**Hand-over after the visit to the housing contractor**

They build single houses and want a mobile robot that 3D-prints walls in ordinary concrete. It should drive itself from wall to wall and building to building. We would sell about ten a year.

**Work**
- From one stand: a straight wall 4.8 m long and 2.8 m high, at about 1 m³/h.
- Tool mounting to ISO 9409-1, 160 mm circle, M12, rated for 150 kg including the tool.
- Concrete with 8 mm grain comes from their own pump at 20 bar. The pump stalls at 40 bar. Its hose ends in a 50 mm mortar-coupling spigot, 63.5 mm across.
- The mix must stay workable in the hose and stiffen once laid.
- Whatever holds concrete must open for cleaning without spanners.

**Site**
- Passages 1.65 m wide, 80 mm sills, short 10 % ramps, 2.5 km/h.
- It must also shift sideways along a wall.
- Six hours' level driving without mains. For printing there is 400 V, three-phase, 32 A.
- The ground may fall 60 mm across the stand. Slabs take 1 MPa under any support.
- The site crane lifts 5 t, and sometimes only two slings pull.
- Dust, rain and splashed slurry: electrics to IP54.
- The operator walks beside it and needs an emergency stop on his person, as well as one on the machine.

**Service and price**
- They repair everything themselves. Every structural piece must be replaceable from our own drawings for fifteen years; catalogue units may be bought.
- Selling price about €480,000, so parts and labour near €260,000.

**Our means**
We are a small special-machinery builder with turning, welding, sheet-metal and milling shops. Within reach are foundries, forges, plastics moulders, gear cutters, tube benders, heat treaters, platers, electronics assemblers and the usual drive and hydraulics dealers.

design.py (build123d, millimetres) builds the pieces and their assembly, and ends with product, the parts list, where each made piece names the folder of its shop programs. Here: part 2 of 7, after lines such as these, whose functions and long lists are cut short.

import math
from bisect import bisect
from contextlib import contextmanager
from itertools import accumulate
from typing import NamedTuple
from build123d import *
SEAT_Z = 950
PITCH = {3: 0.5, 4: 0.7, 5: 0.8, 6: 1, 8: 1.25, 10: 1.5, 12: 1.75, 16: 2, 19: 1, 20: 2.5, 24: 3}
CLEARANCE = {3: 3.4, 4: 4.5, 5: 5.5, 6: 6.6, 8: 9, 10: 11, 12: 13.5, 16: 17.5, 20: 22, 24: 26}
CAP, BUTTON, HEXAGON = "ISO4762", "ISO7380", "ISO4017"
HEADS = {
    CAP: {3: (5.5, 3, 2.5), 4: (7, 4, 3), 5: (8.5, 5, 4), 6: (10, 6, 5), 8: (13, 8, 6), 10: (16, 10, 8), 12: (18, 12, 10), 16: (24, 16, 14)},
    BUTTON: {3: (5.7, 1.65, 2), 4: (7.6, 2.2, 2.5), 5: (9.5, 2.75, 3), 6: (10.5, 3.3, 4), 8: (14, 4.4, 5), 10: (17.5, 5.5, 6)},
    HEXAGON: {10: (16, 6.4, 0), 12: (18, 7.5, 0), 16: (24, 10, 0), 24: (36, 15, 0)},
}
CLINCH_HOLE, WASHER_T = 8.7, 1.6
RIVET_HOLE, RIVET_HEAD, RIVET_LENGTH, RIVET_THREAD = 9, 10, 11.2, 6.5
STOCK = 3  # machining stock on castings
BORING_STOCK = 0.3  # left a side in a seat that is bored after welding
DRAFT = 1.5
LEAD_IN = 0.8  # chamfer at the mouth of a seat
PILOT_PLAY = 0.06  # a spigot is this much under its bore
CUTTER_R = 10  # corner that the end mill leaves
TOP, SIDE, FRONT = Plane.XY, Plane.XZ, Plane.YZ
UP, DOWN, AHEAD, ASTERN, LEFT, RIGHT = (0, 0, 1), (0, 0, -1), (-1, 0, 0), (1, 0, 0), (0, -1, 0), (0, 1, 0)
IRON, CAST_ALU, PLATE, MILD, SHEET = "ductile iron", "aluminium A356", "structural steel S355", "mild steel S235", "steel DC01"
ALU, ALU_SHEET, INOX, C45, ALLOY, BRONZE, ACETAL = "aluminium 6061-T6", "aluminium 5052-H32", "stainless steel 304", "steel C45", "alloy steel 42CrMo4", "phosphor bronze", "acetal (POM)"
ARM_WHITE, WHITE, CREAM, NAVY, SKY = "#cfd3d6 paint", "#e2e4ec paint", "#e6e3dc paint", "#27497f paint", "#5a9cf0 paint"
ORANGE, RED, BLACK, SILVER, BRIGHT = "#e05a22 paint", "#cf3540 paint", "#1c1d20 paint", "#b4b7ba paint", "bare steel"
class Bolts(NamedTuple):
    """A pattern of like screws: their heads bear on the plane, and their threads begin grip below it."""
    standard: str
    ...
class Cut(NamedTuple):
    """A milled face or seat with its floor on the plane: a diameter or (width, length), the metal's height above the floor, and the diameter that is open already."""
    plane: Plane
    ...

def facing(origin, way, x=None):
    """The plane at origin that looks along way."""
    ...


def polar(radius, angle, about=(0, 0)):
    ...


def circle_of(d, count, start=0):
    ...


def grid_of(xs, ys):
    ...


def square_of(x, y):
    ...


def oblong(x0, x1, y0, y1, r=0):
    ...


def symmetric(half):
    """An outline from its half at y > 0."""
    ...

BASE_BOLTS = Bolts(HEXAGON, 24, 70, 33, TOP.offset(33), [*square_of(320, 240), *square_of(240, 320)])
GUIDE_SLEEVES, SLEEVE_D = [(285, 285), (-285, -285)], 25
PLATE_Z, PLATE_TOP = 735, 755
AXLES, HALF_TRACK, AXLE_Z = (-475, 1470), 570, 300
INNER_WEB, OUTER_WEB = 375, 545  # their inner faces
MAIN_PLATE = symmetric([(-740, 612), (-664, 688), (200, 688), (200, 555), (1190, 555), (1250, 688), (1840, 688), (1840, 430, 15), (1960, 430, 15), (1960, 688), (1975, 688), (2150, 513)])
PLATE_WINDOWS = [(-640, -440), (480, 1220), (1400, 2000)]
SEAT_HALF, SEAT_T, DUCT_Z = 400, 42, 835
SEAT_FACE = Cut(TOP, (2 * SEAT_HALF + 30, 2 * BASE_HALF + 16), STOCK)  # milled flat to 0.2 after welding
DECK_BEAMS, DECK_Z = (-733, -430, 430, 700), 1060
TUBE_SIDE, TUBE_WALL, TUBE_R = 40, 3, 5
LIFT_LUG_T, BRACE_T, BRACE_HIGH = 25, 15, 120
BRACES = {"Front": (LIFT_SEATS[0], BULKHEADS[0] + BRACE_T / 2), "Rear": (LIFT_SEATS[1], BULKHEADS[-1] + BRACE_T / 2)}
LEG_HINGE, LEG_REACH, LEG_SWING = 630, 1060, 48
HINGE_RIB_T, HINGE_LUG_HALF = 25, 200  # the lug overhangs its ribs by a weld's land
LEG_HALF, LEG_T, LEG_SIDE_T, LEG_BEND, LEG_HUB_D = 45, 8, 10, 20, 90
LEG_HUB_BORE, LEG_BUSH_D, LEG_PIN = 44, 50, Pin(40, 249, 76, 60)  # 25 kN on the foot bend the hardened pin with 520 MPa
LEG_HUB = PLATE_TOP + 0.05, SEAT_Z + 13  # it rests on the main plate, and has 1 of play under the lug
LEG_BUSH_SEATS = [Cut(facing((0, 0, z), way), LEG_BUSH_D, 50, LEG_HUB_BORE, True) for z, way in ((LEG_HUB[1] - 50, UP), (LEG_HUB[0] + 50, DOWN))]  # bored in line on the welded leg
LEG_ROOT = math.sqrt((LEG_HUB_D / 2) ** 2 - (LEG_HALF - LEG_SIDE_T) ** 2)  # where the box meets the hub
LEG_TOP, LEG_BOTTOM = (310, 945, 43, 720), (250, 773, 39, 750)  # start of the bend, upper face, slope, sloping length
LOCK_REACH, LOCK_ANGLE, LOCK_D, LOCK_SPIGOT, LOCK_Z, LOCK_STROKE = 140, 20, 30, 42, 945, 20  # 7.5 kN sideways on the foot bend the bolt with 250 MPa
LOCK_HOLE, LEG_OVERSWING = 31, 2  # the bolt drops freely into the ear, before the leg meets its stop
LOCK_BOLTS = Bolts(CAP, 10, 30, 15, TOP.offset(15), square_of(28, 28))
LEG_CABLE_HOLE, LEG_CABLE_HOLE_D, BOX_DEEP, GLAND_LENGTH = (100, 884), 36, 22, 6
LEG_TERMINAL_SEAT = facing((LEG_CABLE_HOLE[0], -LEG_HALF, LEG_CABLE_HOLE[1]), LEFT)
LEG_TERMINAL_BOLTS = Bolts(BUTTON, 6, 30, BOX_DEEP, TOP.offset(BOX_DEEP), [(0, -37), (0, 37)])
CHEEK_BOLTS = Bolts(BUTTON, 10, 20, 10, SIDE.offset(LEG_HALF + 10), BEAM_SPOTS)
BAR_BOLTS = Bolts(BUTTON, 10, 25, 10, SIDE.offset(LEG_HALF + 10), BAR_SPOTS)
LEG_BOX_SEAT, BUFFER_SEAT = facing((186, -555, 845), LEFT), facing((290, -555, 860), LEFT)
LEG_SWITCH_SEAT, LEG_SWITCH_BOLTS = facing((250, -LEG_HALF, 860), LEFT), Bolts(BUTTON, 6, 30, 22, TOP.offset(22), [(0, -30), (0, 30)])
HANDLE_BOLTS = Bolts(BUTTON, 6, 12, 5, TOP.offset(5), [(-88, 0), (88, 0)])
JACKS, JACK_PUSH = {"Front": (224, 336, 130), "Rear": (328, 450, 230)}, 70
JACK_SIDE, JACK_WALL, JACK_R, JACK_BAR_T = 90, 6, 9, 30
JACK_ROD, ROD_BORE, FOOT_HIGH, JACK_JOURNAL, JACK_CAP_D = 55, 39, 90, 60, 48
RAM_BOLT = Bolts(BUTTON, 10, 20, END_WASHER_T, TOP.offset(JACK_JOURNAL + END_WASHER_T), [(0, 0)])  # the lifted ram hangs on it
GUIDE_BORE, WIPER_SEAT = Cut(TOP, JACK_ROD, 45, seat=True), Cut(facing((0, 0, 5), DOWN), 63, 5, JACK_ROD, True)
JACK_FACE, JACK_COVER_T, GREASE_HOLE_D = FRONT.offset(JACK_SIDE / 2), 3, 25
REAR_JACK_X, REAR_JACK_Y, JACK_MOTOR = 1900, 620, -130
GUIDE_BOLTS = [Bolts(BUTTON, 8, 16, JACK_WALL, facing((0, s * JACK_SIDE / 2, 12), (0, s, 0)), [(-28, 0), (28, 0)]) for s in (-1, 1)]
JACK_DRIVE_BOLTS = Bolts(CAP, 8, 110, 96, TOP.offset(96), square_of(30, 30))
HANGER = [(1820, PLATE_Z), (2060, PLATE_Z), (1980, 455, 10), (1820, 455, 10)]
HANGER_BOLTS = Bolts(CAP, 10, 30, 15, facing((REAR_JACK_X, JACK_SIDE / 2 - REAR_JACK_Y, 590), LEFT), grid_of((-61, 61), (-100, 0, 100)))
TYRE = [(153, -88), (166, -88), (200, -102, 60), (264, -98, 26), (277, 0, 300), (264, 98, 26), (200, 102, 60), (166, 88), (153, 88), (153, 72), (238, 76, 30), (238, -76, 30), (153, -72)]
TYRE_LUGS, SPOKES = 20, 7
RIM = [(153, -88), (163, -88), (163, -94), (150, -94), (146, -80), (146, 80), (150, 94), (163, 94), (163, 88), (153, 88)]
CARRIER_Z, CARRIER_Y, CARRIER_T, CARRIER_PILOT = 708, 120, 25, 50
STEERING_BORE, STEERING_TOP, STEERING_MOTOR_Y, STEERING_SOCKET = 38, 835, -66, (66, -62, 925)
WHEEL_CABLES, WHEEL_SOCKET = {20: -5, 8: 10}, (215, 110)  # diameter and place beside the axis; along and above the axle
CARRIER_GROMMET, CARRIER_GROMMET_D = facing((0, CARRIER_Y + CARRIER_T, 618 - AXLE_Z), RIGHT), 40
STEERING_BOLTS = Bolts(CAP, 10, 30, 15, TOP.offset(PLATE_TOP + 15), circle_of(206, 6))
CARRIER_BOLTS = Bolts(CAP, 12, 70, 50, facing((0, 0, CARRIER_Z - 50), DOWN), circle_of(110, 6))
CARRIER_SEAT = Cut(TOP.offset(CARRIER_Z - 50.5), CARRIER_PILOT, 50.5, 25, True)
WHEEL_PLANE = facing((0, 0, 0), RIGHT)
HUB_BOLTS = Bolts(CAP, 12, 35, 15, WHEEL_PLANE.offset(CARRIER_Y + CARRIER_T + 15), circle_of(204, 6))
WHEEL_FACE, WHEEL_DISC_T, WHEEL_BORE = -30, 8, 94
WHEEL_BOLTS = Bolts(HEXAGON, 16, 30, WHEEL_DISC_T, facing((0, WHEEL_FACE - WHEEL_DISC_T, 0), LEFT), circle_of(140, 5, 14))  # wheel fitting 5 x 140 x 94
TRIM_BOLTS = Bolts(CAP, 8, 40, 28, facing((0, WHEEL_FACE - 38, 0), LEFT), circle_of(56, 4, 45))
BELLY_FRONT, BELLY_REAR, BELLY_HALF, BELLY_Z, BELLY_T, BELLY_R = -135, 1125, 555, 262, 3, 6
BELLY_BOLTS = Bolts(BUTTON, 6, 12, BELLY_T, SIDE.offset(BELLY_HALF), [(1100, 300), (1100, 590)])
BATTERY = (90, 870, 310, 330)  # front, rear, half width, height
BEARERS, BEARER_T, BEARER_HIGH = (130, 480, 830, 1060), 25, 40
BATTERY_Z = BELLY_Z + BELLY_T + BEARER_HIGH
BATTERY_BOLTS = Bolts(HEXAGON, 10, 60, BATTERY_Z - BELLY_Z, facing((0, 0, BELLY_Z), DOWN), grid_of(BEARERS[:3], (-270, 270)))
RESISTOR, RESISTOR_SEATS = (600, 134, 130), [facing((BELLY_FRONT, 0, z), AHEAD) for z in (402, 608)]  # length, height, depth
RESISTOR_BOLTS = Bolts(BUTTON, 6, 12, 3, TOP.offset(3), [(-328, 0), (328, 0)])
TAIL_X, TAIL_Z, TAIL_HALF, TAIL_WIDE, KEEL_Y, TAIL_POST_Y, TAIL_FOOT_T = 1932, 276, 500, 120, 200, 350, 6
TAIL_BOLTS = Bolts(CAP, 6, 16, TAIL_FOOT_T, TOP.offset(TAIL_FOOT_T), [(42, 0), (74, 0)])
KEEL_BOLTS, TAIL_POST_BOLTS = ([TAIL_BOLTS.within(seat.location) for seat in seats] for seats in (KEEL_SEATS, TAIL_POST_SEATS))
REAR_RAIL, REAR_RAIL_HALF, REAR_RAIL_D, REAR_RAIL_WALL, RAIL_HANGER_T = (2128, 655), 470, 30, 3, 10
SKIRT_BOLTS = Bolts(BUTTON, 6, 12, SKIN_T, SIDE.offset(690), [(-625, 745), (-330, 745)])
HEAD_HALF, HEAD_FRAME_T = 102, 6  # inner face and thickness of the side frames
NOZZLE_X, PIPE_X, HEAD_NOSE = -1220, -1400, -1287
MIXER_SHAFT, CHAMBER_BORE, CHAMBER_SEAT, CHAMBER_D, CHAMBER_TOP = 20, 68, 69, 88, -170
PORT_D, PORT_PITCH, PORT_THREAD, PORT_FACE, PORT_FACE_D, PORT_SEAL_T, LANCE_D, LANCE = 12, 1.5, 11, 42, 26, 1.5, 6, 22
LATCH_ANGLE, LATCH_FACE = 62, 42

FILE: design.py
LATCH_TURNS = (LATCH_ANGLE - 180, -LATCH_ANGLE, LATCH_ANGLE, 180 - LATCH_ANGLE)
LATCH_FLAT = Cut(facing((LATCH_FACE, 0, -135), ASTERN, UP), (96, 48), CHAMBER_D / 2 - LATCH_FACE)
CHAMBER_LATCH_BOLTS = Bolts(CAP, 6, 20, 10, LATCH_FLAT.plane.offset(10), [(27, 0), (5, 0)])
DRIVER_HOLE_D, DRIVER_HOLE_AT = 14, (NOZZLE_X + (HEAD_HALF + HEAD_FRAME_T / 2) / math.tan(math.radians(LATCH_ANGLE)), CHAMBER_LATCH_BOLTS.places[0].position.Z)  # to the clamps' upper screws
# Concrete pipe DN 50. At 40 bar its joints are pushed apart with 12.5 kN, which threads and the couplings' cams take.
PIPE_D, PIPE_WALL, PIPE_R, PIPE_LOW, PIPE_HIGH, PIPE_LEG = 60, 5, 90, -140, 165, 130
BRANCH = facing((NOZZLE_X, 0, PIPE_LOW + PIPE_X - NOZZLE_X), (-1, 0, 1), RIGHT)
BRANCH_LENGTH, SPIGOT_D, SPIGOT_LENGTH, SPIGOT_NOSE = 151, 63.5, 48, 22  # its end is the spigot of a mortar coupling, size 50, system 22
BRANCH_LAND = Cut(Plane(BRANCH.location.inverse() * facing((NOZZLE_X - 34, 0, BRANCH.origin.Z + 34), ASTERN).location), (90, 60), 4)  # blunts both ears of the notch for the weld
CAM_Z, CAM_R, CAM_GROOVE_D, CAM_GROOVE_HALF, CAM_FLANK = SPIGOT_LENGTH - SPIGOT_NOSE, 12, 55, 6, 2.5  # from the coupling's mouth
CAM_REACH = SPIGOT_D / 2 - CAM_FLANK - CAM_GROOVE_HALF + CAM_R * math.sqrt(2)  # the shut cam lies on the groove's flank
CAM_PINS = {"Coupling pin": (7, (CAM_REACH + 3, CAM_Z - 2)), "Coupling safety pin": (3, (49, CAM_Z + 6))}  # the pivot lies just past the dead centre
COUPLING_LENGTH, COUPLING_GASKET = 92, 4
PIPE_THREAD, PIPE_PITCH = 26, 2.309  # G 2 (ISO 228), set with sealant; drawn at the tube's diameter
COUPLING_SEAT = BRANCH.offset(BRANCH_LENGTH - SPIGOT_LENGTH)
PIPE_START = COUPLING_SEAT.offset(COUPLING_LENGTH - PIPE_THREAD)
SENSOR_END, PIPE_AXIS = 210, facing((PIPE_X, 0, 0), UP)
PIPE_PORT = facing((PIPE_X, PIPE_D / 2 - PIPE_WALL + LANCE - PORT_SEAL_T, 10), RIGHT)  # on a welded boss, so that the lance ends flush with the bore
INLET = facing((PIPE_X, 0, PIPE_HIGH), (1, 0, 1), (1, 0, -1))
PIPE_CLAMPS = (42, -22)
PIPE_CLAMP_BOLTS = Bolts(BUTTON, 6, 16, 6, SIDE.offset(PIPE_D / 2 + 6), [(-1304, 0)])
HEAD_UNITS = {"Dosing valve block": (-1000, 70, 60), "Head bus module": (-660, 60, 45)}  # middle, half length, height
FITTINGS = [(-1082, -60), (-1082, -20), (-1082, 20), (-1082, 60)]


# ---------------------------------------------------------------- Features that the pieces share
PIECES = {}
CUT = Mode.SUBTRACT


def made(name, material, finish, **more):
    """Enters the piece that the next function builds in the parts list."""
    PIECES[name] = {"folder": name.lower().replace(" ", "_"), "material": material, "finish": finish, **more}
    return lambda function: function


def bought(name, sold_as, finish, grams=None, material=C45, **more):
    PIECES[name] = {"bought": sold_as, "finish": finish, **({"material": material, "grams": grams} if grams else {}), **more}
    return lambda function: function


def outline(points):
    """A face through corners (x, y) or (x, y, radius)."""
    turn = sum(a[0] * b[1] - b[0] * a[1] for a, b in zip(points, [*points[1:], points[0]]))
    with BuildSketch() as sketch:
        Polygon(*[p[:2] for p in (points if turn > 0 else points[::-1])], align=None)
        for radius in sorted({p[2] for p in points if len(p) > 2 and p[2]}):
            fillet([v for v in sketch.vertices() if any(p[2:] == (radius,) and math.dist(p[:2], (v.X, v.Y)) < 1e-5 for p in points)], radius)
    return sketch.face()


def hull(circles, inset=0):
    """The face inside a band drawn anticlockwise round circles (x, y, radius)."""
    circles = [(x, y, r - inset) for x, y, r in circles]
    pairs = list(zip(circles, [*circles[1:], circles[0]]))
    normals = [math.degrees(math.atan2(b[1] - a[1], b[0] - a[0]) - math.acos((a[2] - b[2]) / math.dist(a[:2], b[:2]))) for a, b in pairs]
    edges = []
    for k, (a, b) in enumerate(pairs):
        before, after = normals[k - 1], normals[k]
        edges.append(Edge.make_three_point_arc(*[polar(a[2], t, a) for t in (before, before + (after - before) % 360 / 2, after)]))
        edges.append(Edge.make_line(polar(a[2], after, a), polar(b[2], after, b)))
    return Face(Wire(edges))


def prism(plane, shape, z0, z1, mode=Mode.ADD, at=((0, 0),)):
    """Sketches an outline on the plane, at each spot, and extrudes it from z0 to z1."""
    face = shape if isinstance(shape, Face) else outline(shape)
    with BuildSketch(plane.offset(z0)) as sketch:
        with Locations(*at):
            add(face)
    extrude(sketch.sketch, amount=z1 - z0, dir=plane.z_dir, mode=mode)


def disc(plane, d, z0, z1, mode=Mode.ADD, at=((0, 0),)):
    with BuildSketch(plane.offset(z0)) as sketch:
        with Locations(*at):
            Circle(d / 2)
    extrude(sketch.sketch, amount=z1 - z0, dir=plane.z_dir, mode=mode)


def block(x0, x1, y0, y1, z0, z1, r=0, mode=Mode.ADD):
    prism(TOP, oblong(x0, x1, y0, y1, r), z0, z1, mode)


def broken(profile, edge):
    """The profile with a chamfer on each square outside corner."""
    turn = sum(a[0] * b[1] - b[0] * a[1] for a, b in zip(profile, [*profile[1:], profile[0]]))
    points = []
    for a, p, b in zip([profile[-1], *profile], profile, [*profile[1:], profile[0]]):
        u, v = Vector(a[0] - p[0], a[1] - p[1]), Vector(b[0] - p[0], b[1] - p[1])
        if len(p) == 2 and p[0] and abs(u.dot(v)) < 1e-6 and v.cross(u).Z * turn > 0 and min(u.length, v.length) > 2.2 * edge:
            points += [(p[0] + edge * w.X / w.length, p[1] + edge * w.Y / w.length) for w in (u, v)]
        else:
            points.append(p)
    return points


def revolved(profile, plane=TOP, edge=0, mode=Mode.ADD):
    """Revolves a profile of (radius, z) about the plane's normal."""
    section = Plane(plane.origin, x_dir=plane.x_dir, z_dir=-plane.y_dir) * outline(broken(profile, edge) if edge else profile)
    return revolve(section, Axis(plane.origin, plane.z_dir), mode=mode)


def ring(bore, d, z0, z1, plane=TOP, edge=0, mode=Mode.ADD):
    revolved([(bore / 2, z0), (d / 2, z0), (d / 2, z1), (bore / 2, z1)], plane, edge, mode)


def pad(plane, circles, z0, z1, r0=0, r1=0, mode=Mode.ADD):
    """A drafted body on a hull of circles, widest at z0, with its edges rounded at z0 and z1."""
    lean = abs(z1 - z0) * math.tan(math.radians(DRAFT))
    solid = Solid.make_loft([plane.offset(z0) * hull(circles).outer_wire(), plane.offset(z1) * hull(circles, lean).outer_wire()], ruled=True)
    for z, radius in ((z0, r0), (z1, r1)):
        if radius:
            solid = solid.fillet(radius, [e for e in solid.edges() if abs(plane.to_local_coords(e @ 0.5).Z - z) < 1e-3])
    add(solid, mode=mode)


def clear(*patterns, above=0):
    """Clearance holes for the screws."""
    for bolts in patterns:
        disc(bolts.plane, CLEARANCE[bolts.d], -bolts.grip, above, CUT, bolts.spots)


def clinch_holes(t, *patterns):
    for bolts in patterns:
        disc(bolts.plane, CLINCH_HOLE, -bolts.grip - t, -bolts.grip, CUT, bolts.spots)


def rivet_holes(t, *patterns):
    r, head = RIVET_HOLE / 2, RIVET_HEAD / 2
    for bolts in patterns:
        hole = revolved([(0, -t), (r, -t), (r, r - head), (head, 0), (0, 0)], TOP.offset(-bolts.grip), mode=Mode.PRIVATE)
        add([hole.moved(place) for place in bolts.places], mode=CUT)


def square_tube(plane, side, wall, r, length):
    prism(plane, oblong(-side / 2, side / 2, -side / 2, side / 2, r), 0, length)
    prism(plane, oblong(wall - side / 2, side / 2 - wall, wall - side / 2, side / 2 - wall, r - wall), 0, length, CUT)


def thread_depth(bolts):
    return math.ceil(bolts.length - bolts.grip + 1.5 * PITCH[bolts.d])


def tap(*patterns, through=0, above=0):
    """Tapped holes for the screws: blind, with the tap drill's point, or through a wall."""
    for bolts in patterns:
        if through:
            disc(bolts.plane, bolts.d, -bolts.grip - through, above - bolts.grip, CUT, bolts.spots)
            continue
        core, end = round(bolts.d - PITCH[bolts.d] + 0.01, 1) / 2, -bolts.grip - thread_depth(bolts)
        floor = end - math.ceil(2 * PITCH[bolts.d])
        hole = revolved([(0, above - bolts.grip), (bolts.d / 2, above - bolts.grip), (bolts.d / 2, end), (core, end), (core, floor), (0, floor - 0.6 * core)], mode=Mode.PRIVATE)
        add([hole.moved(place) for place in bolts.places], mode=CUT)


def threads(*patterns, through=0):
    """The tapped holes of a bought unit, for its entry in the parts list."""
    return [{"male": False, "d": b.d, "pitch": PITCH[b.d], "from": tuple((at * Pos(0, 0, -b.grip)).position), "to": tuple((at * Pos(0, 0, -b.grip - (through or thread_depth(b)))).position)} for b in patterns for at in b.places]


def stud(d, length, pitch=None):
    return [{"male": True, "d": d, "pitch": pitch or PITCH[d], "from": (0, 0, 0), "to": (0, 0, -length)}]


def machine(cuts):
    """Mills the faces and seats."""
    for cut in cuts:
        if isinstance(cut.size, tuple):
            w, h = cut.size
            prism(cut.plane, oblong(-w / 2, w / 2, -h / 2, h / 2, CUTTER_R), 0, cut.high + 1, CUT)
        elif cut.seat:
            r = cut.size / 2
            revolved([(0, 0), (r, 0), (r, cut.high - LEAD_IN), (r + LEAD_IN + 0.2, cut.high + 0.2), (0, cut.high + 0.2)], cut.plane, mode=CUT)
        else:
            disc(cut.plane, cut.size, 0, cut.high + 1, CUT)


def keyway(d):
    """Width of the keyway in a bore of diameter d, and its height from the axis (DIN 6885)."""
    return 10 if d > 30 else 8, d / 2 + 3.3


def key(d, z0, z1, mode=Mode.ADD):
    """A parallel key on a shaft, or its keyway."""
    width, height = keyway(d)
    block(0, height - 0.3 * (mode != CUT), -width / 2, width / 2, z0, z1, mode=mode)


def bend_of(plane, a, b, angle, t, r):
    """The section, axis and next wall's plane of a bend along the edge a to b. The wall lies left of the edge, from z = 0 to t; a positive angle folds toward +z."""
    start, end = plane.from_local_coords(a), plane.from_local_coords(b)
    along = (start - end).normalized()
    axis = Axis(end + plane.z_dir * (t + r if angle > 0 else -r), along * math.copysign(1, angle))
    normal = plane.z_dir.rotate(Axis((0, 0, 0), along), angle)
    wall = Plane(axis.position - normal * (t + r if angle > 0 else -r), x_dir=along, z_dir=normal)
    return Face(Wire.make_polygon([start, end, end + plane.z_dir * t, start + plane.z_dir * t])), axis, wall


def flange(plane, a, b, angle, shape, t, r=None, mode=Mode.ADD):
    """Bends a flange, of a length or an outline, from the edge a to b. Gives the flange's plane: x runs from b to a, and y away from the bend."""
    section, axis, wall = bend_of(plane, a, b, angle, t, r or t)
    add(Solid.revolve(section, abs(angle), axis), mode=mode)
    prism(wall, shape if isinstance(shape, list) else oblong(0, math.dist(a, b), 0, shape), 0, t, mode)
    return wall


def mirrored(part):
    with BuildPart() as other:
        add(part)
        mirror(about=SIDE, mode=Mode.REPLACE)
    return other.part


def gear_face(module, teeth, backlash):
    """Involute teeth of 20 degrees, the first on +x."""
    pitch = module * teeth / 2
    base, root, tip = pitch * math.cos(math.radians(20)), pitch - 1.25 * module, pitch + module
    involute = lambda r: math.degrees(math.tan(math.acos(base / r)) - math.acos(base / r))
    half = lambda r: 90 / teeth - math.degrees(backlash / 2 / pitch) + involute(pitch) - involute(max(r, base))
    radii, edges = [root + (tip - root) * k / 7 for k in range(8)], []
    for k in range(teeth):
        mid, step = 360 * k / teeth, 360 / teeth
        edges.append(Edge.make_spline([Vector(polar(r, mid - half(r))) for r in radii]))
        edges.append(Edge.make_three_point_arc(*[polar(tip, mid + s * half(tip)) for s in (-1, 0, 1)]))
        edges.append(Edge.make_spline([Vector(polar(r, mid + half(r))) for r in radii[::-1]]))
        edges.append(Edge.make_three_point_arc(*[polar(root, t) for t in (mid + half(root), mid + step / 2, mid + step - half(root))]))
    return Face(Wire(edges))


def section(x, y0, y1, z0, z1, n, mid, slope, side):
    """The outline across X at x: y0 to y1 wide at height mid, z0 to z1 high. n: 2 an ellipse, 3 full, 6 nearly square; (above, below) if they differ. Both halves lean in from mid by slope, the draft."""
    y, half, edges = (y0 + y1) / 2, (y1 - y0) / 2, []
    for high, power in zip((z1 - mid, z0 - mid), n if isinstance(n, tuple) else (n, n)):
        if abs(high) < 1e-6:
            edges.append(Edge.make_line((x, y1, mid), (x, y0, mid)))
            continue
        lean = min(slope * abs(high), 0.6 * half)
        turns = [k * math.pi / 400 for k in range(401)]
        rise = [abs(math.sin(t)) ** (2 / power) if 0 < k < 400 else 0 for k, t in enumerate(turns)]
        fine = [Vector(x, y + (half - lean * r) * math.copysign(abs(math.cos(t)) ** (2 / power), math.cos(t)), mid + high * r) for t, r in zip(turns, rise)]
        run = [0, *accumulate((b - a).length for a, b in zip(fine, fine[1:]))]
        spots = [(bisect(run, s := run[-1] * k / 12) - 1, s) for k in range(1, 12)]
        points = [fine[0], *(fine[i] + (fine[i + 1] - fine[i]) * ((s - run[i]) / (run[i + 1] - run[i])) for i, s in spots), fine[-1]]
        ways = [Vector(0, -lean, way * high).normalized() * (run[-1] / 12) for way in (1, -1)]
        edges.append(Edge.make_spline(points, ways, parameters=list(range(13)), scale=False))
    return Wire([edges[side < 0], Edge.make_line((x, y0, mid), (x, y1, mid))] if side else edges)


def rounded(s, depth, how):
    """Rows that close the end s over depth: a "dome", a barrel about "y" or "z" (which narrows at its tip, for draft), or "flat" with an edge of that radius."""
    x, y0, y1, z0, z1, n, mid = s
    y, out = (y0 + y1) / 2, []
    for f in (0.12, 0.2, 0.3, 0.4, 0.5, 0.6, 0.7, 0.8, 0.87, 0.93, 0.97, 0.99, 1):
        fy, fz = {"dome": (f, f), "y": (1, f), "z": (f, 1 - (1 - f) ** 4 * 1.3), "flat": (1, 1)}[how]
        edge = abs(depth) * (1 - f) * (how == "flat")
        out.append((x + depth * (1 - math.sqrt(1 - f * f)), y + (y0 - y) * fy + edge, y + (y1 - y) * fy - edge, mid + (z0 - mid) * fz + edge, mid + (z1 - mid) * fz - edge, n, mid))
    return out


def even(rows):
    """Rows at even steps, on curves that pass through the given ones and never overshoot them: a loft through uneven sections bulges."""
    flat = [(*r[:5], *(r[5] if isinstance(r[5], tuple) else (r[5], r[5])), r[6]) for r in rows]
    steps = [math.hypot(b[0] - a[0], max(abs(v - u) for u, v in zip(a[1:5], b[1:5]))) for a, b in zip(flat, flat[1:])]
    rates = [[(v - u) / h for u, v in zip(a, b)] for a, b, h in zip(flat, flat[1:], steps)]
    slopes = [rates[0], *([2 * p * q / (p + q) if p * q > 0 else 0 for p, q in zip(a, b)] for a, b in zip(rates, rates[1:])), rates[-1]]
    out, count = [], min(max(round(sum(steps) / 15), 20), 40)
    for i in range(count):
        s, k = i * sum(steps) / (count - 1), 0
        while k < len(steps) - 1 and s > steps[k]:
            s, k = s - steps[k], k + 1
        t, h = s / steps[k], steps[k]
        r = [(1 + 2 * t) * (1 - t) ** 2 * a + t * (1 - t) ** 2 * h * p + t * t * (3 - 2 * t) * b + t * t * (t - 1) * h * q for a, b, p, q in zip(flat[k], flat[k + 1], slopes[k], slopes[k + 1])]
        out.append((*r[:5], (r[5], r[6]), r[7]))
    return out


def laid(rows, wall, start, end, past):
    rows = [(*r[:5], r[5] if len(r) > 5 else 2.5, r[6] if len(r) > 6 else (r[3] + r[4]) / 2) for r in rows]
    if wall:
        slope = lambda k, i: (rows[min(k + 1, len(rows) - 1)][i] - rows[max(k - 1, 0)][i]) / (rows[min(k + 1, len(rows) - 1)][0] - rows[max(k - 1, 0)][0])
        rows = [(r[0], *(r[i] + wall * math.hypot(1, slope(k, i)) * (1 if i % 2 else -1) for i in range(1, 5)), *r[5:]) for k, r in enumerate(rows)]
    for way, how in ((1, start), (-1, end)):
        first, rest = (rows[0], rows[1:]) if way > 0 else (rows[-1], rows[-2::-1])
        first = (first[0] + way * (wall if how else -past * bool(wall)), *first[1:])
        rows = ((rounded(first, way * max(how[0] - wall, 1), how[1]) if how else [first]) + rest)[::way]
    return even(rows)


def body(rows, wall=0.0, start=None, end=None, side=0, past=1.0, draft=1.5, at=Plane.XY):
    """A smooth solid along X through rows (x, y0, y1, z0, z1, n, mid); n and mid may be left off; mid = z0 (a flat bottom) is for solid bodies with square or dome ends only.
    start, end: (depth, "dome", "y", "z" or "flat") closes that end inside the first or last x, round or with an edge radius, and the next row lies further in than depth; None cuts it square and leaves it open.
    With wall: the room inside, which runs past an open end. side: 1 or -1 gives only what lies above or below mid; a room then reaches 1 past it, so that a half shell is the one less the other. at: where X, Y and Z lie."""
    rows = [(*r[:6], r[6] - side * bool(wall)) for r in laid(rows, wall, start, end, past)]
    near = [(rows[max(k - 1, 0)], rows[min(k + 1, len(rows) - 1)]) for k in range(len(rows))]
    steep = [min(math.hypot(1, max(abs(b[1] - a[1]), abs(b[2] - a[2])) / (b[0] - a[0])), 4) for a, b in near]
    return Solid.make_loft([at * section(*r, math.tan(math.radians(draft)) * s, side) for r, s in zip(rows, steep)])


# ---------------------------------------------------------------- Standard parts
def make_screw(standard, d, length):
    head, high, socket = HEADS[standard][d]
    with BuildPart() as screw:
        revolved([(0, -length), (d / 2 - 0.6, -length), (d / 2, 0.6 - length), (d / 2, 0), (0, 0)])
        if standard == HEXAGON:
            prism(TOP, hexagon(head), 0, high)
        else:
            crown = [(head / 2, 0.9 * high), (head / 2 - 0.1 * high, high)] if standard == CAP else [(head / 2, 0.25 * high), (0.39 * head, 0.7 * high), (0.25 * head, high)]
            revolved([(0, 0), (head / 2, 0), *crown, (0, high)])
            prism(TOP, hexagon(socket), 0.45 * high, high, CUT)
    return screw.part


@bought("Clinch nut", "CLINCH M6", "zinc steel")
def make_clinch_nut():
    with BuildPart() as nut:
        revolved([(3, -0.9), (CLINCH_HOLE / 2, -0.9), (CLINCH_HOLE / 2, 0), (5.5, 0), (5.5, 4), (3, 4)])
    return nut.part


@bought("Rivet nut", "steel rivet nut M6 with small countersunk head, for a 3 mm wall", "zinc steel", 3.4, MILD, threads=[{"male": False, "d": 6, "pitch": 1, "from": (0, 0, RIVET_THREAD - RIVET_LENGTH), "to": (0, 0, -RIVET_LENGTH)}])
def make_rivet_nut():
    """As long as it is when set, without the fold behind the wall"""
    r, head, neck = RIVET_HOLE / 2, RIVET_HEAD / 2, RIVET_THREAD - RIVET_LENGTH
    with BuildPart() as nut:
        revolved([(3, -RIVET_LENGTH), (r, -RIVET_LENGTH), (r, r - head), (head, 0), (3.6, 0), (3.6, neck), (3, neck)])
    return nut.part


LOCK_NUTS = {6: (10, 5.2, 7), 8: (13, 6.8, 9.2)}  # across flats, height of the hexagon, height in all
for d in LOCK_NUTS:
    bought(f"Lock nut M{d}", f"ISO7040 M{d}", "zinc steel")
bought("Large washer", "large or penny washer ISO7093 M6, 18 x 1.6, zinc steel", "zinc steel", 2.8, MILD)


def hexagon(across):
    return circle_of(across / math.cos(math.pi / 6), 6)


def make_lock_nut(d):
    across, flats, high = LOCK_NUTS[d]
    with BuildPart() as nut:
        prism(TOP, hexagon(across), 0, flats)
        revolved([(0, flats), (0.47 * across, flats), (0.4 * across, high), (0, high)])
        disc(TOP, d, 0, high, CUT)
    return nut.part


@bought("Set screw", "ISO4026 M6x6", "blackened steel")
def make_set_screw():
    with BuildPart() as screw:
        ring(0, 6, -6, 0, edge=0.6)
        prism(TOP, hexagon(3), -2.4, 0, CUT)
    return screw.part


@bought("Grease nipple", "grease nipple DIN 71412 A, M6", "stainless steel", 4, INOX, threads=stud(6, 5.5))
def make_grease_nipple():
    with BuildPart() as nipple:
        revolved([(0, -5.5), (3, -5.5), (3, 3), (2.2, 5.5), (3.2, 7.5), (2, 10), (0, 10)])
        prism(TOP, hexagon(7), 0, 3)
    return nipple.part


PLUG_LENGTH = 12
bought("Oil plug", "socket screw plug M12 with sealing coat", "zinc steel", 8, threads=stud(12, PLUG_LENGTH))
bought("Lid plug", "socket screw plug M24", "black plastic", 6, "PA6", threads=stud(24, PLUG_LENGTH))


def make_plug(d):
    with BuildPart() as plug:
        ring(0, d, -PLUG_LENGTH, 0, edge=0.8)
        prism(TOP, hexagon(d / 2), -PLUG_LENGTH / 2, 0, CUT)
    return plug.part


@bought("Weld stud", "weld stud M6 x 16 with 13 mm contact flange, steel 4.8, copper plated", "copper", 4, MILD, threads=[{"male": True, "d": 6, "pitch": 1, "from": (0, 0, 2), "to": (0, 0, 16)}])
def make_weld_stud():
    with BuildPart() as part:
        revolved([(0, 0), (6.5, 0), (6.5, 1), (3, 1), (3, 16), (0, 16)])
    return part.part


@bought("Ring lug", "crimped ring lug for M6", "nickel", 4, "copper")
def make_ring_lug():
    with BuildPart() as lug:
        prism(TOP, hull([(0, 0, 6.5), (14, 0, 3)]), 1, 2.5)
        block(12, 22, -3.5, 3.5, 1, 8, 1)
        disc(TOP, 6.4, 1, 2.5, CUT)
    return lug.part


def make_o_ring(bore, cord):
    with BuildPart() as seal:
        Torus((bore + cord) / 2, cord / 2)
    return seal.part


def make_ring(bore, d, width):
    """A bearing's ring, a plain bush, a seal or a spacer."""
    with BuildPart() as part:
        ring(bore, d, 0, width, edge=0.3)
    return part.part


# ---------------------------------------------------------------- Frame
def leg_frame(s):
    return Pos(0, s * LEG_HINGE, 0) * Rot(0, 0, 180 - s * LEG_SWING)


def rear_jack_frame(s):
    return Pos(REAR_JACK_X, s * REAR_JACK_Y, JACKS["Rear"][0]) * Rot(0, 0, 90 * s)


@made("Main plate", PLATE, NAVY)
def make_main_plate():
    with BuildPart() as plate:
        prism(TOP, MAIN_PLATE, PLATE_Z, PLATE_TOP)
        for x0, x1 in PLATE_WINDOWS:
            block(x0, x1, -300, 300, PLATE_Z, PLATE_TOP, 60, CUT)
        wheels = grid_of(AXLES, (-HALF_TRACK, HALF_TRACK))
        disc(TOP, 181, PLATE_Z, PLATE_TOP, CUT, wheels)
        tap(*[STEERING_BOLTS.within(Pos(*spot)) for spot in wheels], through=20)
        disc(TOP, LEG_PIN.d, PLATE_Z, PLATE_TOP, CUT, [(0, -LEG_HINGE), (0, LEG_HINGE)])
        tap(SKIRT_BOLTS, SKIRT_BOLTS.sided(1), *TAIL_POST_BOLTS)
    return plate.part


NOSE_SHIELD_BOLTS = Bolts(BUTTON, 6, 12, 2, facing((-825, 0, 860), AHEAD), square_of(INNER_WEB + 7.5, 40))


@made("Inner web", PLATE, NAVY)
def make_inner_web():
    top, low = DECK_Z - TUBE_SIDE, SEAT_Z - SEAT_T
    with BuildPart() as web:
        prism(SIDE, [(-740, PLATE_TOP), (2100, PLATE_TOP), (2100, SEAT_Z), (860, SEAT_Z), (860, top), (SEAT_HALF, top), (SEAT_HALF, low), (-SEAT_HALF, low), (-SEAT_HALF, top), (-750, top), (-750, 920, 10), (-823, 920), (-823, 800)], -15, 0)
        disc(SIDE, 90, -15, 0, CUT, [(x, DUCT_Z) for x in (-520, 230, 700, 1100, 1470, 1900)])
        tap(NOSE_SHIELD_BOLTS.within(Pos(0, -INNER_WEB, 0)))
    return web.part


@made("Outer web", PLATE, NAVY)
def make_outer_web():
    with BuildPart() as web:
        prism(SIDE, [(-340, PLATE_TOP), (1335, PLATE_TOP), (1335, SEAT_Z), (860, SEAT_Z), (840, SEAT_Z + 14), (161, SEAT_Z + 14), (161, 935, 8), (-161, 935, 8), (-161, SEAT_Z + 14), (-340, SEAT_Z + 14)], -10, 0)
        disc(SIDE, 6, -10, 0, CUT, [(LEG_BOX_SEAT.origin.X + x, LEG_BOX_SEAT.origin.Z + z) for x, z in square_of(36, 52)])
        disc(SIDE, 8, -10, 0, CUT, [(BUFFER_SEAT.origin.X, BUFFER_SEAT.origin.Z)])
        disc(SIDE, 40, -10, 0, CUT, [(LEG_BOX_SEAT.origin.X + 18, LEG_BOX_SEAT.origin.Z)])
    return web.part


@made("Bulkhead", PLATE, NAVY)
def make_bulkhead():
    with BuildPart() as bulkhead:
        prism(FRONT, oblong(-INNER_WEB, INNER_WEB, PLATE_TOP, SEAT_Z - SEAT_T), 0, 15)
        prism(FRONT, oblong(-90, 90, DUCT_Z - 40, DUCT_Z + 40, 35), 0, 15, CUT, [(-230, 0), (0, 0), (230, 0)])
    return bulkhead.part


@made("Hinge rib", PLATE, NAVY)
def make_hinge_rib():
    """Its upper end is welded to the edge of the arm seat, which takes the outrigger's thrust"""
    with BuildPart() as rib:
        prism(FRONT, [(INNER_WEB + 15, PLATE_TOP), (OUTER_WEB, PLATE_TOP), (OUTER_WEB, SEAT_Z + 14), (SEAT_HALF, SEAT_Z + 14), (SEAT_HALF, SEAT_Z - SEAT_T), (INNER_WEB + 15, 896)], -HINGE_RIB_T / 2, HINGE_RIB_T / 2)
    return rib.part


def arm_seat_blank():
    with BuildPart() as blank:
        block(0.5 - SEAT_HALF, SEAT_HALF - 0.5, -SEAT_HALF, SEAT_HALF, -SEAT_T, STOCK, 50)
        disc(TOP, 300, -SEAT_T, STOCK, CUT)
    return blank.part


@made("Arm seat", PLATE, NAVY)
def make_arm_seat():
    with BuildPart() as seat:
        add(arm_seat_blank())
        machine([SEAT_FACE])
        tap(BASE_BOLTS, through=SEAT_T)
        disc(TOP, SLEEVE_D, -SEAT_T, 0, CUT, GUIDE_SLEEVES)
    return seat.part


@made("Hinge lug", PLATE, NAVY)
def make_hinge_lug():
    with BuildPart() as lug:
        prism(TOP, [(-HINGE_LUG_HALF, 226), (HINGE_LUG_HALF, 226), (HINGE_LUG_HALF, -10, 20), (135, -58, 30), (-55, -58, 50), (-HINGE_LUG_HALF, 60, 20)], -10, 10)
        disc(TOP, LEG_PIN.d, -10, 10, CUT)
        tap(LEG_PIN.bolts(TOP.offset(10)), through=20)
        disc(TOP, LOCK_SPIGOT, -10, 10, CUT, [polar(LOCK_REACH, LOCK_ANGLE)])
        tap(LOCK_BOLTS.within(Pos(*polar(LOCK_REACH, LOCK_ANGLE), 10)), through=20)
    return lug.part


@made("Leg stop", PLATE, NAVY)
def make_leg_stop():
    with BuildPart() as stop:
        block(50, 95, -15, 15, PLATE_TOP, PLATE_TOP + 25, 3)
    return stop.part


made("Front lifting lug", PLATE, NAVY)
made("Rear lifting lug", PLATE, NAVY)

def make_lifting_lug(seat):
    with BuildPart() as lug:
        prism(TOP, [(PLATE_TOP - seat.origin.Z, -48), (45, -42, 30), (45, 42, 30), (PLATE_TOP - seat.origin.Z, 48)], -LIFT_LUG_T, 0)
        disc(TOP, 24, -LIFT_LUG_T, 0, CUT)
    return lug.part


made("Front lug brace", PLATE, NAVY)
made("Rear lug brace", PLATE, NAVY)


def brace_length(end):
    """From the inner web to the middle of the mitre that lies on the lug."""
    seat, x = BRACES[end]
    back = seat.offset(-LIFT_LUG_T).origin
    return -back.Y - abs(x - back.X) - INNER_WEB - 15


def make_lug_brace(end):
    length, half = brace_length(end), BRACE_T / 2
    with BuildPart() as brace:
        prism(TOP, [(0, -half), (length - half, -half), (length + half, half), (0, half)], -BRACE_HIGH / 2, BRACE_HIGH / 2)
    return brace.part


@bought("Lifting eye", "swivel lifting point M24, 4 t, with link", RED, 2600, ALLOY, threads=stud(24, 25))
def make_lifting_eye():
    with BuildPart() as eye:
        revolved([(0, -25), (12, -25), (12, 0), (39, 0), (39, 48, 6), (30, 54), (30, 104, 14), (0, 104)])
        with BuildSketch(TOP.offset(70)):
            with Locations((-66, 0)):
                SlotOverall(184, 84)
                SlotOverall(140, 40, mode=CUT)
        link = extrude(amount=22, mode=Mode.PRIVATE)
        add(link.solid().fillet(9, link.edges().filter_by(Plane.XY)))
    return eye.part


@made("Jack hanger", PLATE, NAVY)
def make_jack_hanger():
    with BuildPart() as hanger:
        prism(SIDE, HANGER, 545, 560)
        tap(HANGER_BOLTS, through=15)
    return hanger.part


@made("Hanger gusset", PLATE, NAVY)
def make_hanger_gusset():
    with BuildPart() as gusset:
        prism(FRONT, [(545, PLATE_Z), (330, PLATE_Z), (330, 715), (520, 460), (545, 460)], -7.5, 7.5)
    return gusset.part


# ---------------------------------------------------------------- Belly and battery
@made("Battery tray", PLATE, NAVY)
def make_battery_tray():
    floor, edge, high = TOP.offset(BELLY_Z), BELLY_HALF - BELLY_T - BELLY_R, PLATE_Z - BELLY_Z - BELLY_T - BELLY_R
    with BuildPart() as tray:
        prism(floor, oblong(BELLY_FRONT, BELLY_REAR, -edge, edge), 0, BELLY_T)
        flange(floor, (BELLY_FRONT, -edge), (BELLY_REAR, -edge), 90, high, BELLY_T, BELLY_R)
        flange(floor, (BELLY_REAR, edge), (BELLY_FRONT, edge), 90, high, BELLY_T, BELLY_R)
        clear(BELLY_BOLTS, BELLY_BOLTS.sided(1), BATTERY_BOLTS)
    return tray.part


@made("Battery bearer", MILD, NAVY)
def make_battery_bearer():
    inside, low = BELLY_HALF - BELLY_T, BELLY_Z + BELLY_T
    with BuildPart() as bearer:
        prism(FRONT, [(-inside, BATTERY_Z), (-inside, low, BELLY_R + 1), (inside, low, BELLY_R + 1), (inside, BATTERY_Z)], -BEARER_T / 2, BEARER_T / 2)
        clear(BATTERY_BOLTS.within(Pos(-BEARERS[0], 0, 0)))
    return bearer.part


@made("Belly front", MILD, NAVY)
def make_belly_front():
    with BuildPart() as wall:
        inside = BELLY_HALF - BELLY_T
        prism(FRONT, [(-inside, PLATE_Z), (-inside, BELLY_Z + BELLY_T, BELLY_R + 1), (inside, BELLY_Z + BELLY_T, BELLY_R + 1), (inside, PLATE_Z)], BELLY_FRONT, BELLY_FRONT + BELLY_T)
        clinch_holes(BELLY_T, *[RESISTOR_BOLTS.within(seat.location) for seat in RESISTOR_SEATS])
    return wall.part


@made("Belly lid", MILD, NAVY)
def make_belly_lid():
    wall, edge, low, high = FRONT.offset(BELLY_REAR - BELLY_T), BELLY_HALF - 3 * BELLY_T, BELLY_Z + 10, PLATE_Z - 2
    with BuildPart() as lid:
        prism(wall, oblong(-edge, edge, low, high), 0, BELLY_T)
        flange(wall, (edge, low), (edge, high), -90, 36, BELLY_T)
        flange(wall, (-edge, high), (-edge, low), -90, 36, BELLY_T)
        clinch_holes(BELLY_T, BELLY_BOLTS, BELLY_BOLTS.sided(1), *KEEL_BOLTS)
    return lid.part


@bought("Battery", "LiFePO4 traction battery 48 V 400 Ah, with BMS protection, thermistor, 250 A fuse, contactor and control socket", "dark grey paint", 200000, SHEET, threads=threads(BATTERY_BOLTS))
def make_battery():
    x0, x1, half, high = BATTERY
    top = BATTERY_Z + high
    with BuildPart() as battery:
        block(x0, x1, -half, half, BATTERY_Z, top, 12)
        block(x1 - 120, x1 - 30, -45, 45, top, top + 35, 4)  # keyed two-pole socket
        block(x1 - 95, x1 - 55, -120, -80, top, top + 20, 4)  # keyed control socket: key switch, contactor loop, gauge and bus
        tap(BATTERY_BOLTS)
    return battery.part


@bought("Braking resistor", "braking resistor 48 V 2 kW in a closed, finned aluminium case, IP65, with cable gland and thermal cut-out", "aluminium", 10000, ALU)
def make_braking_resistor():
    half, high, deep = RESISTOR[0] / 2, RESISTOR[1] / 2, RESISTOR[2]
    with BuildPart() as resistor:
        block(-half, half, -high, high, 0, deep)
        prism(TOP, oblong(-7, 7, -high - 1, high + 1), 60, deep + 1, CUT, [(x, 0) for x in range(-280, 281, 20) if abs(x) != 160])  # upright fins, with a broad one at each end for the cable
        block(-half - 42, half + 42, -30, 30, 0, RESISTOR_BOLTS.grip, 6)
        clear(RESISTOR_BOLTS)
    return resistor.part


# ---------------------------------------------------------------- Guard frame and rail under the tail
@made("Tail beam", MILD, NAVY)
def make_tail_beam():
    with BuildPart() as beam:
        with BuildSketch(SIDE):
            RectangleRounded(TAIL_WIDE, TUBE_SIDE, TUBE_R)
            offset(amount=-TUBE_WALL, mode=CUT)
        extrude(amount=TAIL_HALF, both=True)
    return beam.part


@made("Keel tube", MILD, NAVY)
def make_keel_tube():
    return tube_along(TOP.offset(TAIL_FOOT_T), TAIL_X - TAIL_WIDE / 2 - BELLY_REAR - TAIL_FOOT_T)


@made("Tail post", MILD, NAVY)
def make_tail_post():
    return tube_along(TOP.offset(TAIL_FOOT_T), PLATE_Z - TAIL_Z - TUBE_SIDE / 2 - TAIL_FOOT_T)


@made("Tail foot", MILD, NAVY)
def make_tail_foot():
    with BuildPart() as foot:
        block(-26, 90, -28, 28, 0, TAIL_FOOT_T, 6)
        clear(TAIL_BOLTS)
    return foot.part


@made("Rail hanger", MILD, NAVY)
def make_rail_hanger():
    x, z = REAR_RAIL
    with BuildPart() as hanger:
        prism(SIDE, [(x - 20, PLATE_Z), (x - 20, z - 20, 12), (x + 20, z - 20, 12), (x + 20, PLATE_Z)], -RAIL_HANGER_T / 2, RAIL_HANGER_T / 2)
    return hanger.part


@made("Rear rail", MILD, BLACK)
def make_rear_rail():
    with BuildPart() as rail:
        ring(REAR_RAIL_D - 2 * REAR_RAIL_WALL, REAR_RAIL_D, -REAR_RAIL_HALF, REAR_RAIL_HALF, SIDE)
    return rail.part


# ---------------------------------------------------------------- Wheel modules
STEERING_DRIVE = "steering drive: 48 V 750 W braked servo motor with encoder, planetary and spur gearbox 160:1, four-point bearing and absolute angle sensor on the hollow output"
HUB_DRIVE = "wheel drive: 48 V 2 kW braked motor with encoder, planetary gearbox 50:1 and taper roller hub"


@bought("Steering drive", STEERING_DRIVE, "aluminium", 15000)
def make_steering_drive():
    bore, (x, y, z) = STEERING_BORE / 2, STEERING_SOCKET
    with BuildPart() as drive:
        revolved([(70.03, 726), (90, 726), (90, PLATE_TOP), (115, PLATE_TOP), (115, PLATE_TOP + 15), (88, PLATE_TOP + 15), (88, STEERING_TOP), (bore, STEERING_TOP, 5), (bore, 790), (78, 790), (78, 769.9), (70.03, 769.9)], edge=1)
        block(-40, 40, STEERING_MOTOR_Y - 40, STEERING_MOTOR_Y + 40, 795, 985, 12)
        block(38, x, y - 16, y + 16, z - 20, z + 20, 3)  # keyed socket
        clear(STEERING_BOLTS)
    return drive.part


@bought("Steering output", STEERING_DRIVE, "chrome", 9000, threads=threads(CARRIER_BOLTS))
def make_steering_output():
    spigot, bore = (CARRIER_PILOT - PILOT_PLAY) / 2, STEERING_BORE / 2
    with BuildPart() as output:
        revolved([(bore, CARRIER_Z - 6, 3), (spigot, CARRIER_Z - 6), (spigot, CARRIER_Z), (89, CARRIER_Z), (89, 725), (70, 725), (70, 770), (77.9, 770), (77.9, 789.9), (bore, 789.9)], edge=1)
        tap(CARRIER_BOLTS)
    return output.part


def carrier_head_blank():
    with BuildPart() as head:
        back = CARRIER_Y + CARRIER_T + 10
        prism(TOP, [(-130, back, 10), (-130, -45, 20), (-65, -110, 20), (65, -110, 20), (130, -45, 20), (130, back, 10)], CARRIER_Z - 50, CARRIER_Z)
        clear(CARRIER_BOLTS)
    return head.part


@made("Carrier head", PLATE, NAVY)
def make_carrier_head():
    with BuildPart() as head:
        add(carrier_head_blank())
        machine([CARRIER_SEAT])
    return head.part


@made("Carrier leg", PLATE, NAVY)
def make_carrier_leg():
    with BuildPart() as leg:
        top = CARRIER_Z - 50 - AXLE_Z
        prism(WHEEL_PLANE, [(-122, -top), (122, -top), (122, 122, 115), (-122, 122, 115)], CARRIER_Y, CARRIER_Y + CARRIER_T)
        disc(WHEEL_PLANE, 171, CARRIER_Y, CARRIER_Y + CARRIER_T, CUT)
        disc(CARRIER_GROMMET, CARRIER_GROMMET_D, -CARRIER_T, 0, CUT)
        tap(HUB_BOLTS, through=CARRIER_T)
    return leg.part


@bought("Carrier grommet", "split strain-relief grommet for a 40 hole, cables 20 and 8", "black rubber", 30, "rubber EPDM")
def make_carrier_grommet():
    r = CARRIER_GROMMET_D / 2 + 0.2
    with BuildPart() as grommet:
        revolved([(0, -CARRIER_T), (r, -CARRIER_T), (r, 0), (r + 4, 0), (r + 4, 3), (0, 3)], edge=0.8)
        for d, x in WHEEL_CABLES.items():
            disc(TOP, d, -CARRIER_T, 3, CUT, [(x, 0)])
    return grommet.part


@made("Carrier gusset", PLATE, NAVY)
def make_carrier_gusset():
    with BuildPart() as gusset:
        top = CARRIER_Z - 50
        prism(FRONT, [(CARRIER_Y, top), (-30, top), (-30, top - 20), (CARRIER_Y - 20, top - 90), (CARRIER_Y, top - 90)], -10, 10)
    return gusset.part


@bought("Wheel drive", HUB_DRIVE, "aluminium", 24000)
def make_wheel_drive():
    seat = CARRIER_Y + CARRIER_T
    fins = [(r, y + dy) for y in range(176, 268, 14) for r, dy in ((76, 0), (85, 0), (85, 6), (76, 6))]
    with BuildPart() as drive:
        revolved([(0, 10), (60, 10), (60, 30), (50, 30), (50, 61), (85, 61), (85, seat), (116, seat), (116, seat + 15), (76, seat + 15), *fins, (76, 290, 8), (0, 290)], WHEEL_PLANE)
        block(-25, 25, WHEEL_SOCKET[0] - 25, WHEEL_SOCKET[0] + 25, 70, WHEEL_SOCKET[1], 4)  # keyed socket, which looks up
        clear(HUB_BOLTS)
    return drive.part


@bought("Wheel hub", HUB_DRIVE, SILVER, 9000, threads=threads(WHEEL_BOLTS, TRIM_BOLTS))
def make_wheel_hub():
    pilot = (WHEEL_BORE - PILOT_PLAY) / 2
    with BuildPart() as hub:
        revolved([(0, -84), (9.97, -84), (9.97, WHEEL_FACE - 10), (pilot, WHEEL_FACE - 10), (pilot, WHEEL_FACE), (85, WHEEL_FACE), (85, 60), (50.03, 60), (50.03, 30.1), (60.03, 30.1), (60.03, 9.9), (0, 9.9)], WHEEL_PLANE, 1)
        tap(WHEEL_BOLTS, TRIM_BOLTS)
    return hub.part


WHEEL = "steel disc wheel 12 x 7, 5 x 140, with lugged industrial tyre 22 x 8-12, 2000 kg at walking pace"


@bought("Rim", WHEEL, BLACK, 5500, MILD)
def make_rim():
    with BuildPart() as rim:
        revolved(RIM, WHEEL_PLANE)
    return rim.part


@bought("Wheel trim", "spoked wheel trim, 12 inch", BLACK, 1300, CAST_ALU)
def make_wheel_trim():
    with BuildPart() as trim:
        ring(20, 88, -82, WHEEL_FACE - 10, WHEEL_PLANE, 2)
        ring(280, 291, -80, -64, WHEEL_PLANE)
        with BuildSketch(WHEEL_PLANE.offset(-80)):
            with PolarLocations(0, SPOKES, 12):
                add(outline(symmetric([(36, 8), (78, 8), (136, 41), (140, 31), (90, 0)])))
        extrude(amount=16)
        clear(TRIM_BOLTS)
        disc(TRIM_BOLTS.plane, 16, 0, 14, CUT, TRIM_BOLTS.spots)
    return trim.part


@bought("Wheel dish", WHEEL, SILVER, 3600, MILD)
def make_wheel_dish():
    back = [(WHEEL_BORE / 2, WHEEL_FACE), (112, WHEEL_FACE), (132, WHEEL_FACE + 16), (146, WHEEL_FACE + 16)]
    with BuildPart() as dish:
        revolved([*back, *[(r, y - WHEEL_DISC_T) for r, y in back[::-1]]], WHEEL_PLANE)
        disc(WHEEL_PLANE, 20, WHEEL_FACE - WHEEL_DISC_T, WHEEL_FACE, CUT, circle_of(198, 2, 4))
        clear(WHEEL_BOLTS)
    return dish.part


@bought("Tyre", WHEEL, "black rubber", 16000, "rubber NR")
def make_tyre():
    with BuildPart() as tyre:
        revolved(TYRE, WHEEL_PLANE)
        for s in (-1, 1):
            with BuildPart(mode=Mode.PRIVATE) as groove:
                prism(FRONT.rotated((0, 0, 14 * s)), [(-8 * s, 290), (-8 * s, 263), (78 * s, 254), (115 * s, 222), (115 * s, 290)], -14, 14)
            add([groove.part.rotate(Axis.Y, 360 * (k + s / 4) / TYRE_LUGS) for k in range(TYRE_LUGS)], mode=CUT)
    return tyre.part


# ---------------------------------------------------------------- Jacks
JACK_DRIVE = "parallel gear motor 48 V 750 W, 30:1, 70 Nm, hollow shaft 25, with brake and absolute encoder"
for end in JACKS:
    made(f"{end} jack body", PLATE, "zinc steel")
    made(f"{end} jack cover", SHEET, "zinc steel")
    made(f"{end} jack rod", C45, "chrome")
    bought(f"{end} jack screw", f"lead screw Tr 30 x 6 with bronze nut, stroke {JACKS[end][2] + JACK_PUSH}", BRIGHT, 6 * JACKS[end][1], threads=threads(RAM_BOLT.within(Pos(0, 0, JACKS[end][1]))))
    bought(f"{end} jack nut", PIECES[f"{end} jack screw"]["bought"], "bronze", 1000, BRONZE)
for part in ("shaft washer", "housing washer"):
    bought(f"Jack bearing {part}", "axial ball bearing 25 x 52 x 18, 60 kN static", BRIGHT, 85, "bearing steel 100Cr6")


def nut_height(end):
    _, length, lift = JACKS[end]
    return length - 68 - lift


def jack_cover_bolts(end):
    return Bolts(BUTTON, 5, 8, JACK_COVER_T, JACK_FACE.offset(JACK_COVER_T), grid_of((-24, 24), range(56, JACKS[end][1] - 30, 112)))


def make_jack_body(end):
    with BuildPart() as tube:
        square_tube(TOP, JACK_SIDE, JACK_WALL, JACK_R, JACKS[end][1] - 20)
        clear(*GUIDE_BOLTS)
        tap(jack_cover_bolts(end), through=JACK_WALL)
        disc(JACK_FACE, GREASE_HOLE_D, -JACK_WALL, 0, CUT, [(0, JACKS[end][1] - 110)])  # screw and nut are greased through it
    return tube.part


def make_jack_cover(end):
    bolts = jack_cover_bolts(end)
    with BuildPart() as cover:
        prism(JACK_FACE, oblong(-33, 33, bolts.spots[0][1] - 24, bolts.spots[-1][1] + 24, 3), 0, JACK_COVER_T)
        clear(bolts)
    return cover.part


bought("Jack wiper", "press-in rod wiper 55 x 63 x 5", "black rubber", 10, "rubber NBR")


@made("Jack cap", PLATE, "zinc steel")
def make_jack_cap():
    with BuildPart() as cap:
        block(-JACK_SIDE / 2, JACK_SIDE / 2, -JACK_SIDE / 2, JACK_SIDE / 2, -20, 0, JACK_R)
        disc(TOP, 27, -20, 0, CUT)
        tap(JACK_DRIVE_BOLTS, through=20)
    return cap.part


@made("Jack guide", BRONZE, "bronze")
def make_jack_guide():
    half = JACK_SIDE / 2 - JACK_WALL - 0.05
    with BuildPart() as guide:
        block(-half, half, -half, half, 0, GUIDE_BORE.high, 5)
        chamfer(guide.edges().group_by(Axis.Z)[-1], LEAD_IN)
        machine([GUIDE_BORE, WIPER_SEAT])
        tap(*GUIDE_BOLTS)
    return guide.part


def set_screw_seats(end):
    """Where the set screws bear on the foot's plug and on the nut's."""
    return [facing(((ROD_BORE - PILOT_PLAY) / 2, 0, z), ASTERN) for z in (FOOT_HIGH - JACKS[end][0] + 12, nut_height(end) - 20)]


def make_jack_rod(end):
    low, high, r, seat = FOOT_HIGH - JACKS[end][0], nut_height(end), JACK_ROD / 2 - 0.04, ROD_BORE / 2
    with BuildPart() as rod:
        revolved([(seat, low), (r, low), (r, high), (seat, high), (seat, high - 38), (seat - 1, high - 40), (seat - 1, low + 40), (seat, low + 38)], edge=1)
        for at in set_screw_seats(end):
            disc(at, 6, -2, 10, CUT)
    return rod.part


def make_jack_screw(end):
    top = JACKS[end][1]
    with BuildPart() as screw:
        revolved([(0, 20), (15, 20), (15, top - 48), (24, top - 48), (24, top - 38), (12.5, top - 38), (12.5, top + JACK_JOURNAL), (0, top + JACK_JOURNAL)], edge=1)
        block(10, 15, -12, 12, top + 8, top + JACK_JOURNAL, mode=CUT)  # driving flat
        tap(RAM_BOLT.within(Pos(0, 0, top)))
    return screw.part


def make_jack_nut():
    half = JACK_SIDE / 2 - JACK_WALL - 0.3
    with BuildPart() as nut:
        block(-half, half, -half, half, 0, 20, 8)
        chamfer(nut.edges().filter_by(Plane.XY), 1.5)
        ring(0, ROD_BORE - PILOT_PLAY, -35, 2, edge=0.5)
        disc(TOP, 30.1, -35, 20, CUT)
    return nut.part


@bought("Jack foot", "swivel levelling foot 200, 60 kN, with plug", "nickel", 5200)
def make_jack_foot():
    plug = (ROD_BORE - PILOT_PLAY) / 2
    with BuildPart() as foot:
        revolved([(0, 0), (100, 0), (100, 10, 2), (52, 14), (45, 18), (45, 66, 16), (18, 68), (18, 78), (27, 82), (27, FOOT_HIGH), (plug, FOOT_HIGH), (plug, FOOT_HIGH + 20), (0, FOOT_HIGH + 20)])
        disc(TOP, 13, 0, 14, CUT, circle_of(160, 4, 45))
    return foot.part


@bought("Jack drive", JACK_DRIVE, SILVER, 8500, ALU)
def make_jack_drive():
    with BuildPart() as drive:
        block(JACK_MOTOR - 48, 48, -48, 48, 0, 108, 6)
        for s in (-1, 1):
            block(JACK_MOTOR - 50, 50, 48 * s - 1.5, 48 * s + 1.5, 24, 84, mode=CUT)
        disc(TOP, 50, -50, 0, at=[(JACK_MOTOR, 0)])
        block(JACK_MOTOR - 36, JACK_MOTOR + 36, -36, 36, -255, -50, 8)
        block(JACK_MOTOR - 50, JACK_MOTOR - 30, -14, 14, -90, -56, 3)  # keyed socket
        revolved([(0, 0), (20.03, 0), (20.03, 19.9), (24.03, 19.9), (24.03, 50.1), (20.03, 50.1), (20.03, 58), (JACK_CAP_D / 2, 58), (JACK_CAP_D / 2, 108), (0, 108)], mode=CUT)
        clear(JACK_DRIVE_BOLTS)
        disc(JACK_DRIVE_BOLTS.plane, 15, 0, 12, CUT, JACK_DRIVE_BOLTS.spots)
    return drive.part


@bought("Jack drive output", JACK_DRIVE, BRIGHT, 550)
def make_jack_drive_output():
    with BuildPart() as output:
        revolved([(12.5, 1), (20, 1), (20, 20), (24, 20), (24, 50), (20, 50), (20, JACK_JOURNAL - 0.5), (12.5, JACK_JOURNAL - 0.5)], edge=0.5)
        block(10, 14, -9, 9, 10, 58)  # drives the screw's flat
    return output.part


@bought("Jack drive cap", "sealing cap 48 x 7", "black rubber", 12, "rubber NBR")
def make_jack_drive_cap():
    with BuildPart() as cap:
        ring(0, JACK_CAP_D + 0.3, 101, 108, edge=0.5)
        disc(TOP, JACK_CAP_D - 4, 101, 106, CUT)
    return cap.part


@made("Jack plate", PLATE, NAVY)
def make_jack_plate():
    with BuildPart() as plate:
        prism(HANGER_BOLTS.plane, oblong(-78, 78, -130, 130, 8), -15, 0)
        clear(HANGER_BOLTS)
    return plate.part


@made("Jack bar", PLATE, "zinc steel")
def make_jack_bar():
    with BuildPart() as bar:
        block(LEG_REACH - JACK_SIDE / 2 - JACK_BAR_T, LEG_REACH - JACK_SIDE / 2, -LEG_HALF, LEG_HALF, 260, 495)
        tap(BAR_BOLTS, BAR_BOLTS.sided(1))
    return bar.part


# ---------------------------------------------------------------- Outriggers
def leg_slope(strip):
    """The underside of a strip's sloping part, from the end of its bend."""
    start, z, slope, _ = strip
    return bend_of(TOP.offset(z - LEG_T), (start, -LEG_HALF), (start, LEG_HALF), -slope, LEG_T, LEG_BEND)[2]


HANDLE_SEAT = Plane(leg_slope(LEG_TOP).location * Pos(LEG_HALF, 400, LEG_T) * Rot(0, 0, 90))
made("Leg top strip", PLATE, ORANGE)
made("Leg bottom strip", PLATE, ORANGE)


def make_leg_strip(strip):
    start, z, slope, length = strip
    plane = TOP.offset(z - LEG_T)
    with BuildPart() as part:
        prism(plane, oblong(LEG_ROOT, start, -LEG_HALF, LEG_HALF), 0, LEG_T)
        flange(plane, (start, -LEG_HALF), (start, LEG_HALF), -slope, length, LEG_T, LEG_BEND)
        disc(plane, LEG_HUB_D + 0.2, 0, LEG_T, CUT)
        if strip == LEG_TOP:
            tap(HANDLE_BOLTS.within(HANDLE_SEAT.location), through=LEG_T)
    return part.part


@made("Leg side", PLATE, ORANGE)
def make_leg_side():
    corners = []
    for strip, lift in ((LEG_TOP, 0), (LEG_BOTTOM, LEG_T)):
        start, z, slope, length = strip
        end, r = leg_slope(strip).from_local_coords((0, length, lift)), LEG_BEND + lift
        corners.append([(LEG_ROOT, z - LEG_T + lift), (start + r * math.tan(math.radians(slope / 2)), z - LEG_T + lift, r), (end.X, end.Z)])
    with BuildPart() as side:
        prism(SIDE, [*corners[0], *corners[1][::-1]], LEG_HALF - LEG_SIDE_T, LEG_HALF)
        disc(SIDE, LEG_CABLE_HOLE_D, LEG_HALF - LEG_SIDE_T, LEG_HALF, CUT, [LEG_CABLE_HOLE])
        tap(CHEEK_BOLTS, LEG_SWITCH_BOLTS.within(LEG_SWITCH_SEAT.location), LEG_TERMINAL_BOLTS.within(LEG_TERMINAL_SEAT.location), through=LEG_SIDE_T)
    return side.part


def leg_hub_blank():
    with BuildPart() as blank:
        (low, high), r, bore, seat = LEG_HUB, LEG_HUB_D / 2, LEG_HUB_BORE / 2, LEG_BUSH_D / 2 - BORING_STOCK
        revolved([(seat, low), (r, low), (r, high), (seat, high), (seat, high - 50), (bore, high - 50), (bore, low + 50), (seat, low + 50)], edge=1)
    return blank.part


@made("Leg hub", PLATE, ORANGE)
def make_leg_hub():
    with BuildPart() as hub:
        add(leg_hub_blank())
        machine(LEG_BUSH_SEATS)
    return hub.part


@made("Lock ear", PLATE, ORANGE)
def make_lock_ear():
    with BuildPart() as ear:
        holes = [polar(LOCK_REACH, s * (180 - LEG_SWING) / 2) for s in (-1, 1)]  # leg folded, leg out
        prism(TOP, hull([(0, 0, 62), *[(*hole, 34) for hole in holes]]), LOCK_Z, LOCK_Z + 15)
        disc(TOP, LEG_HUB_D + 0.2, LOCK_Z, LOCK_Z + 15, CUT)
        disc(TOP, LOCK_HOLE, LOCK_Z, LOCK_Z + 15, CUT, holes)
    return ear.part


@made("Leg pin", ALLOY, "blackened steel")
def make_leg_pin():
    return make_pin(LEG_PIN)


PLUNGER = "spring-applied locking bolt, hardened pin 30, with 24 V 60 W release solenoid and position switch"
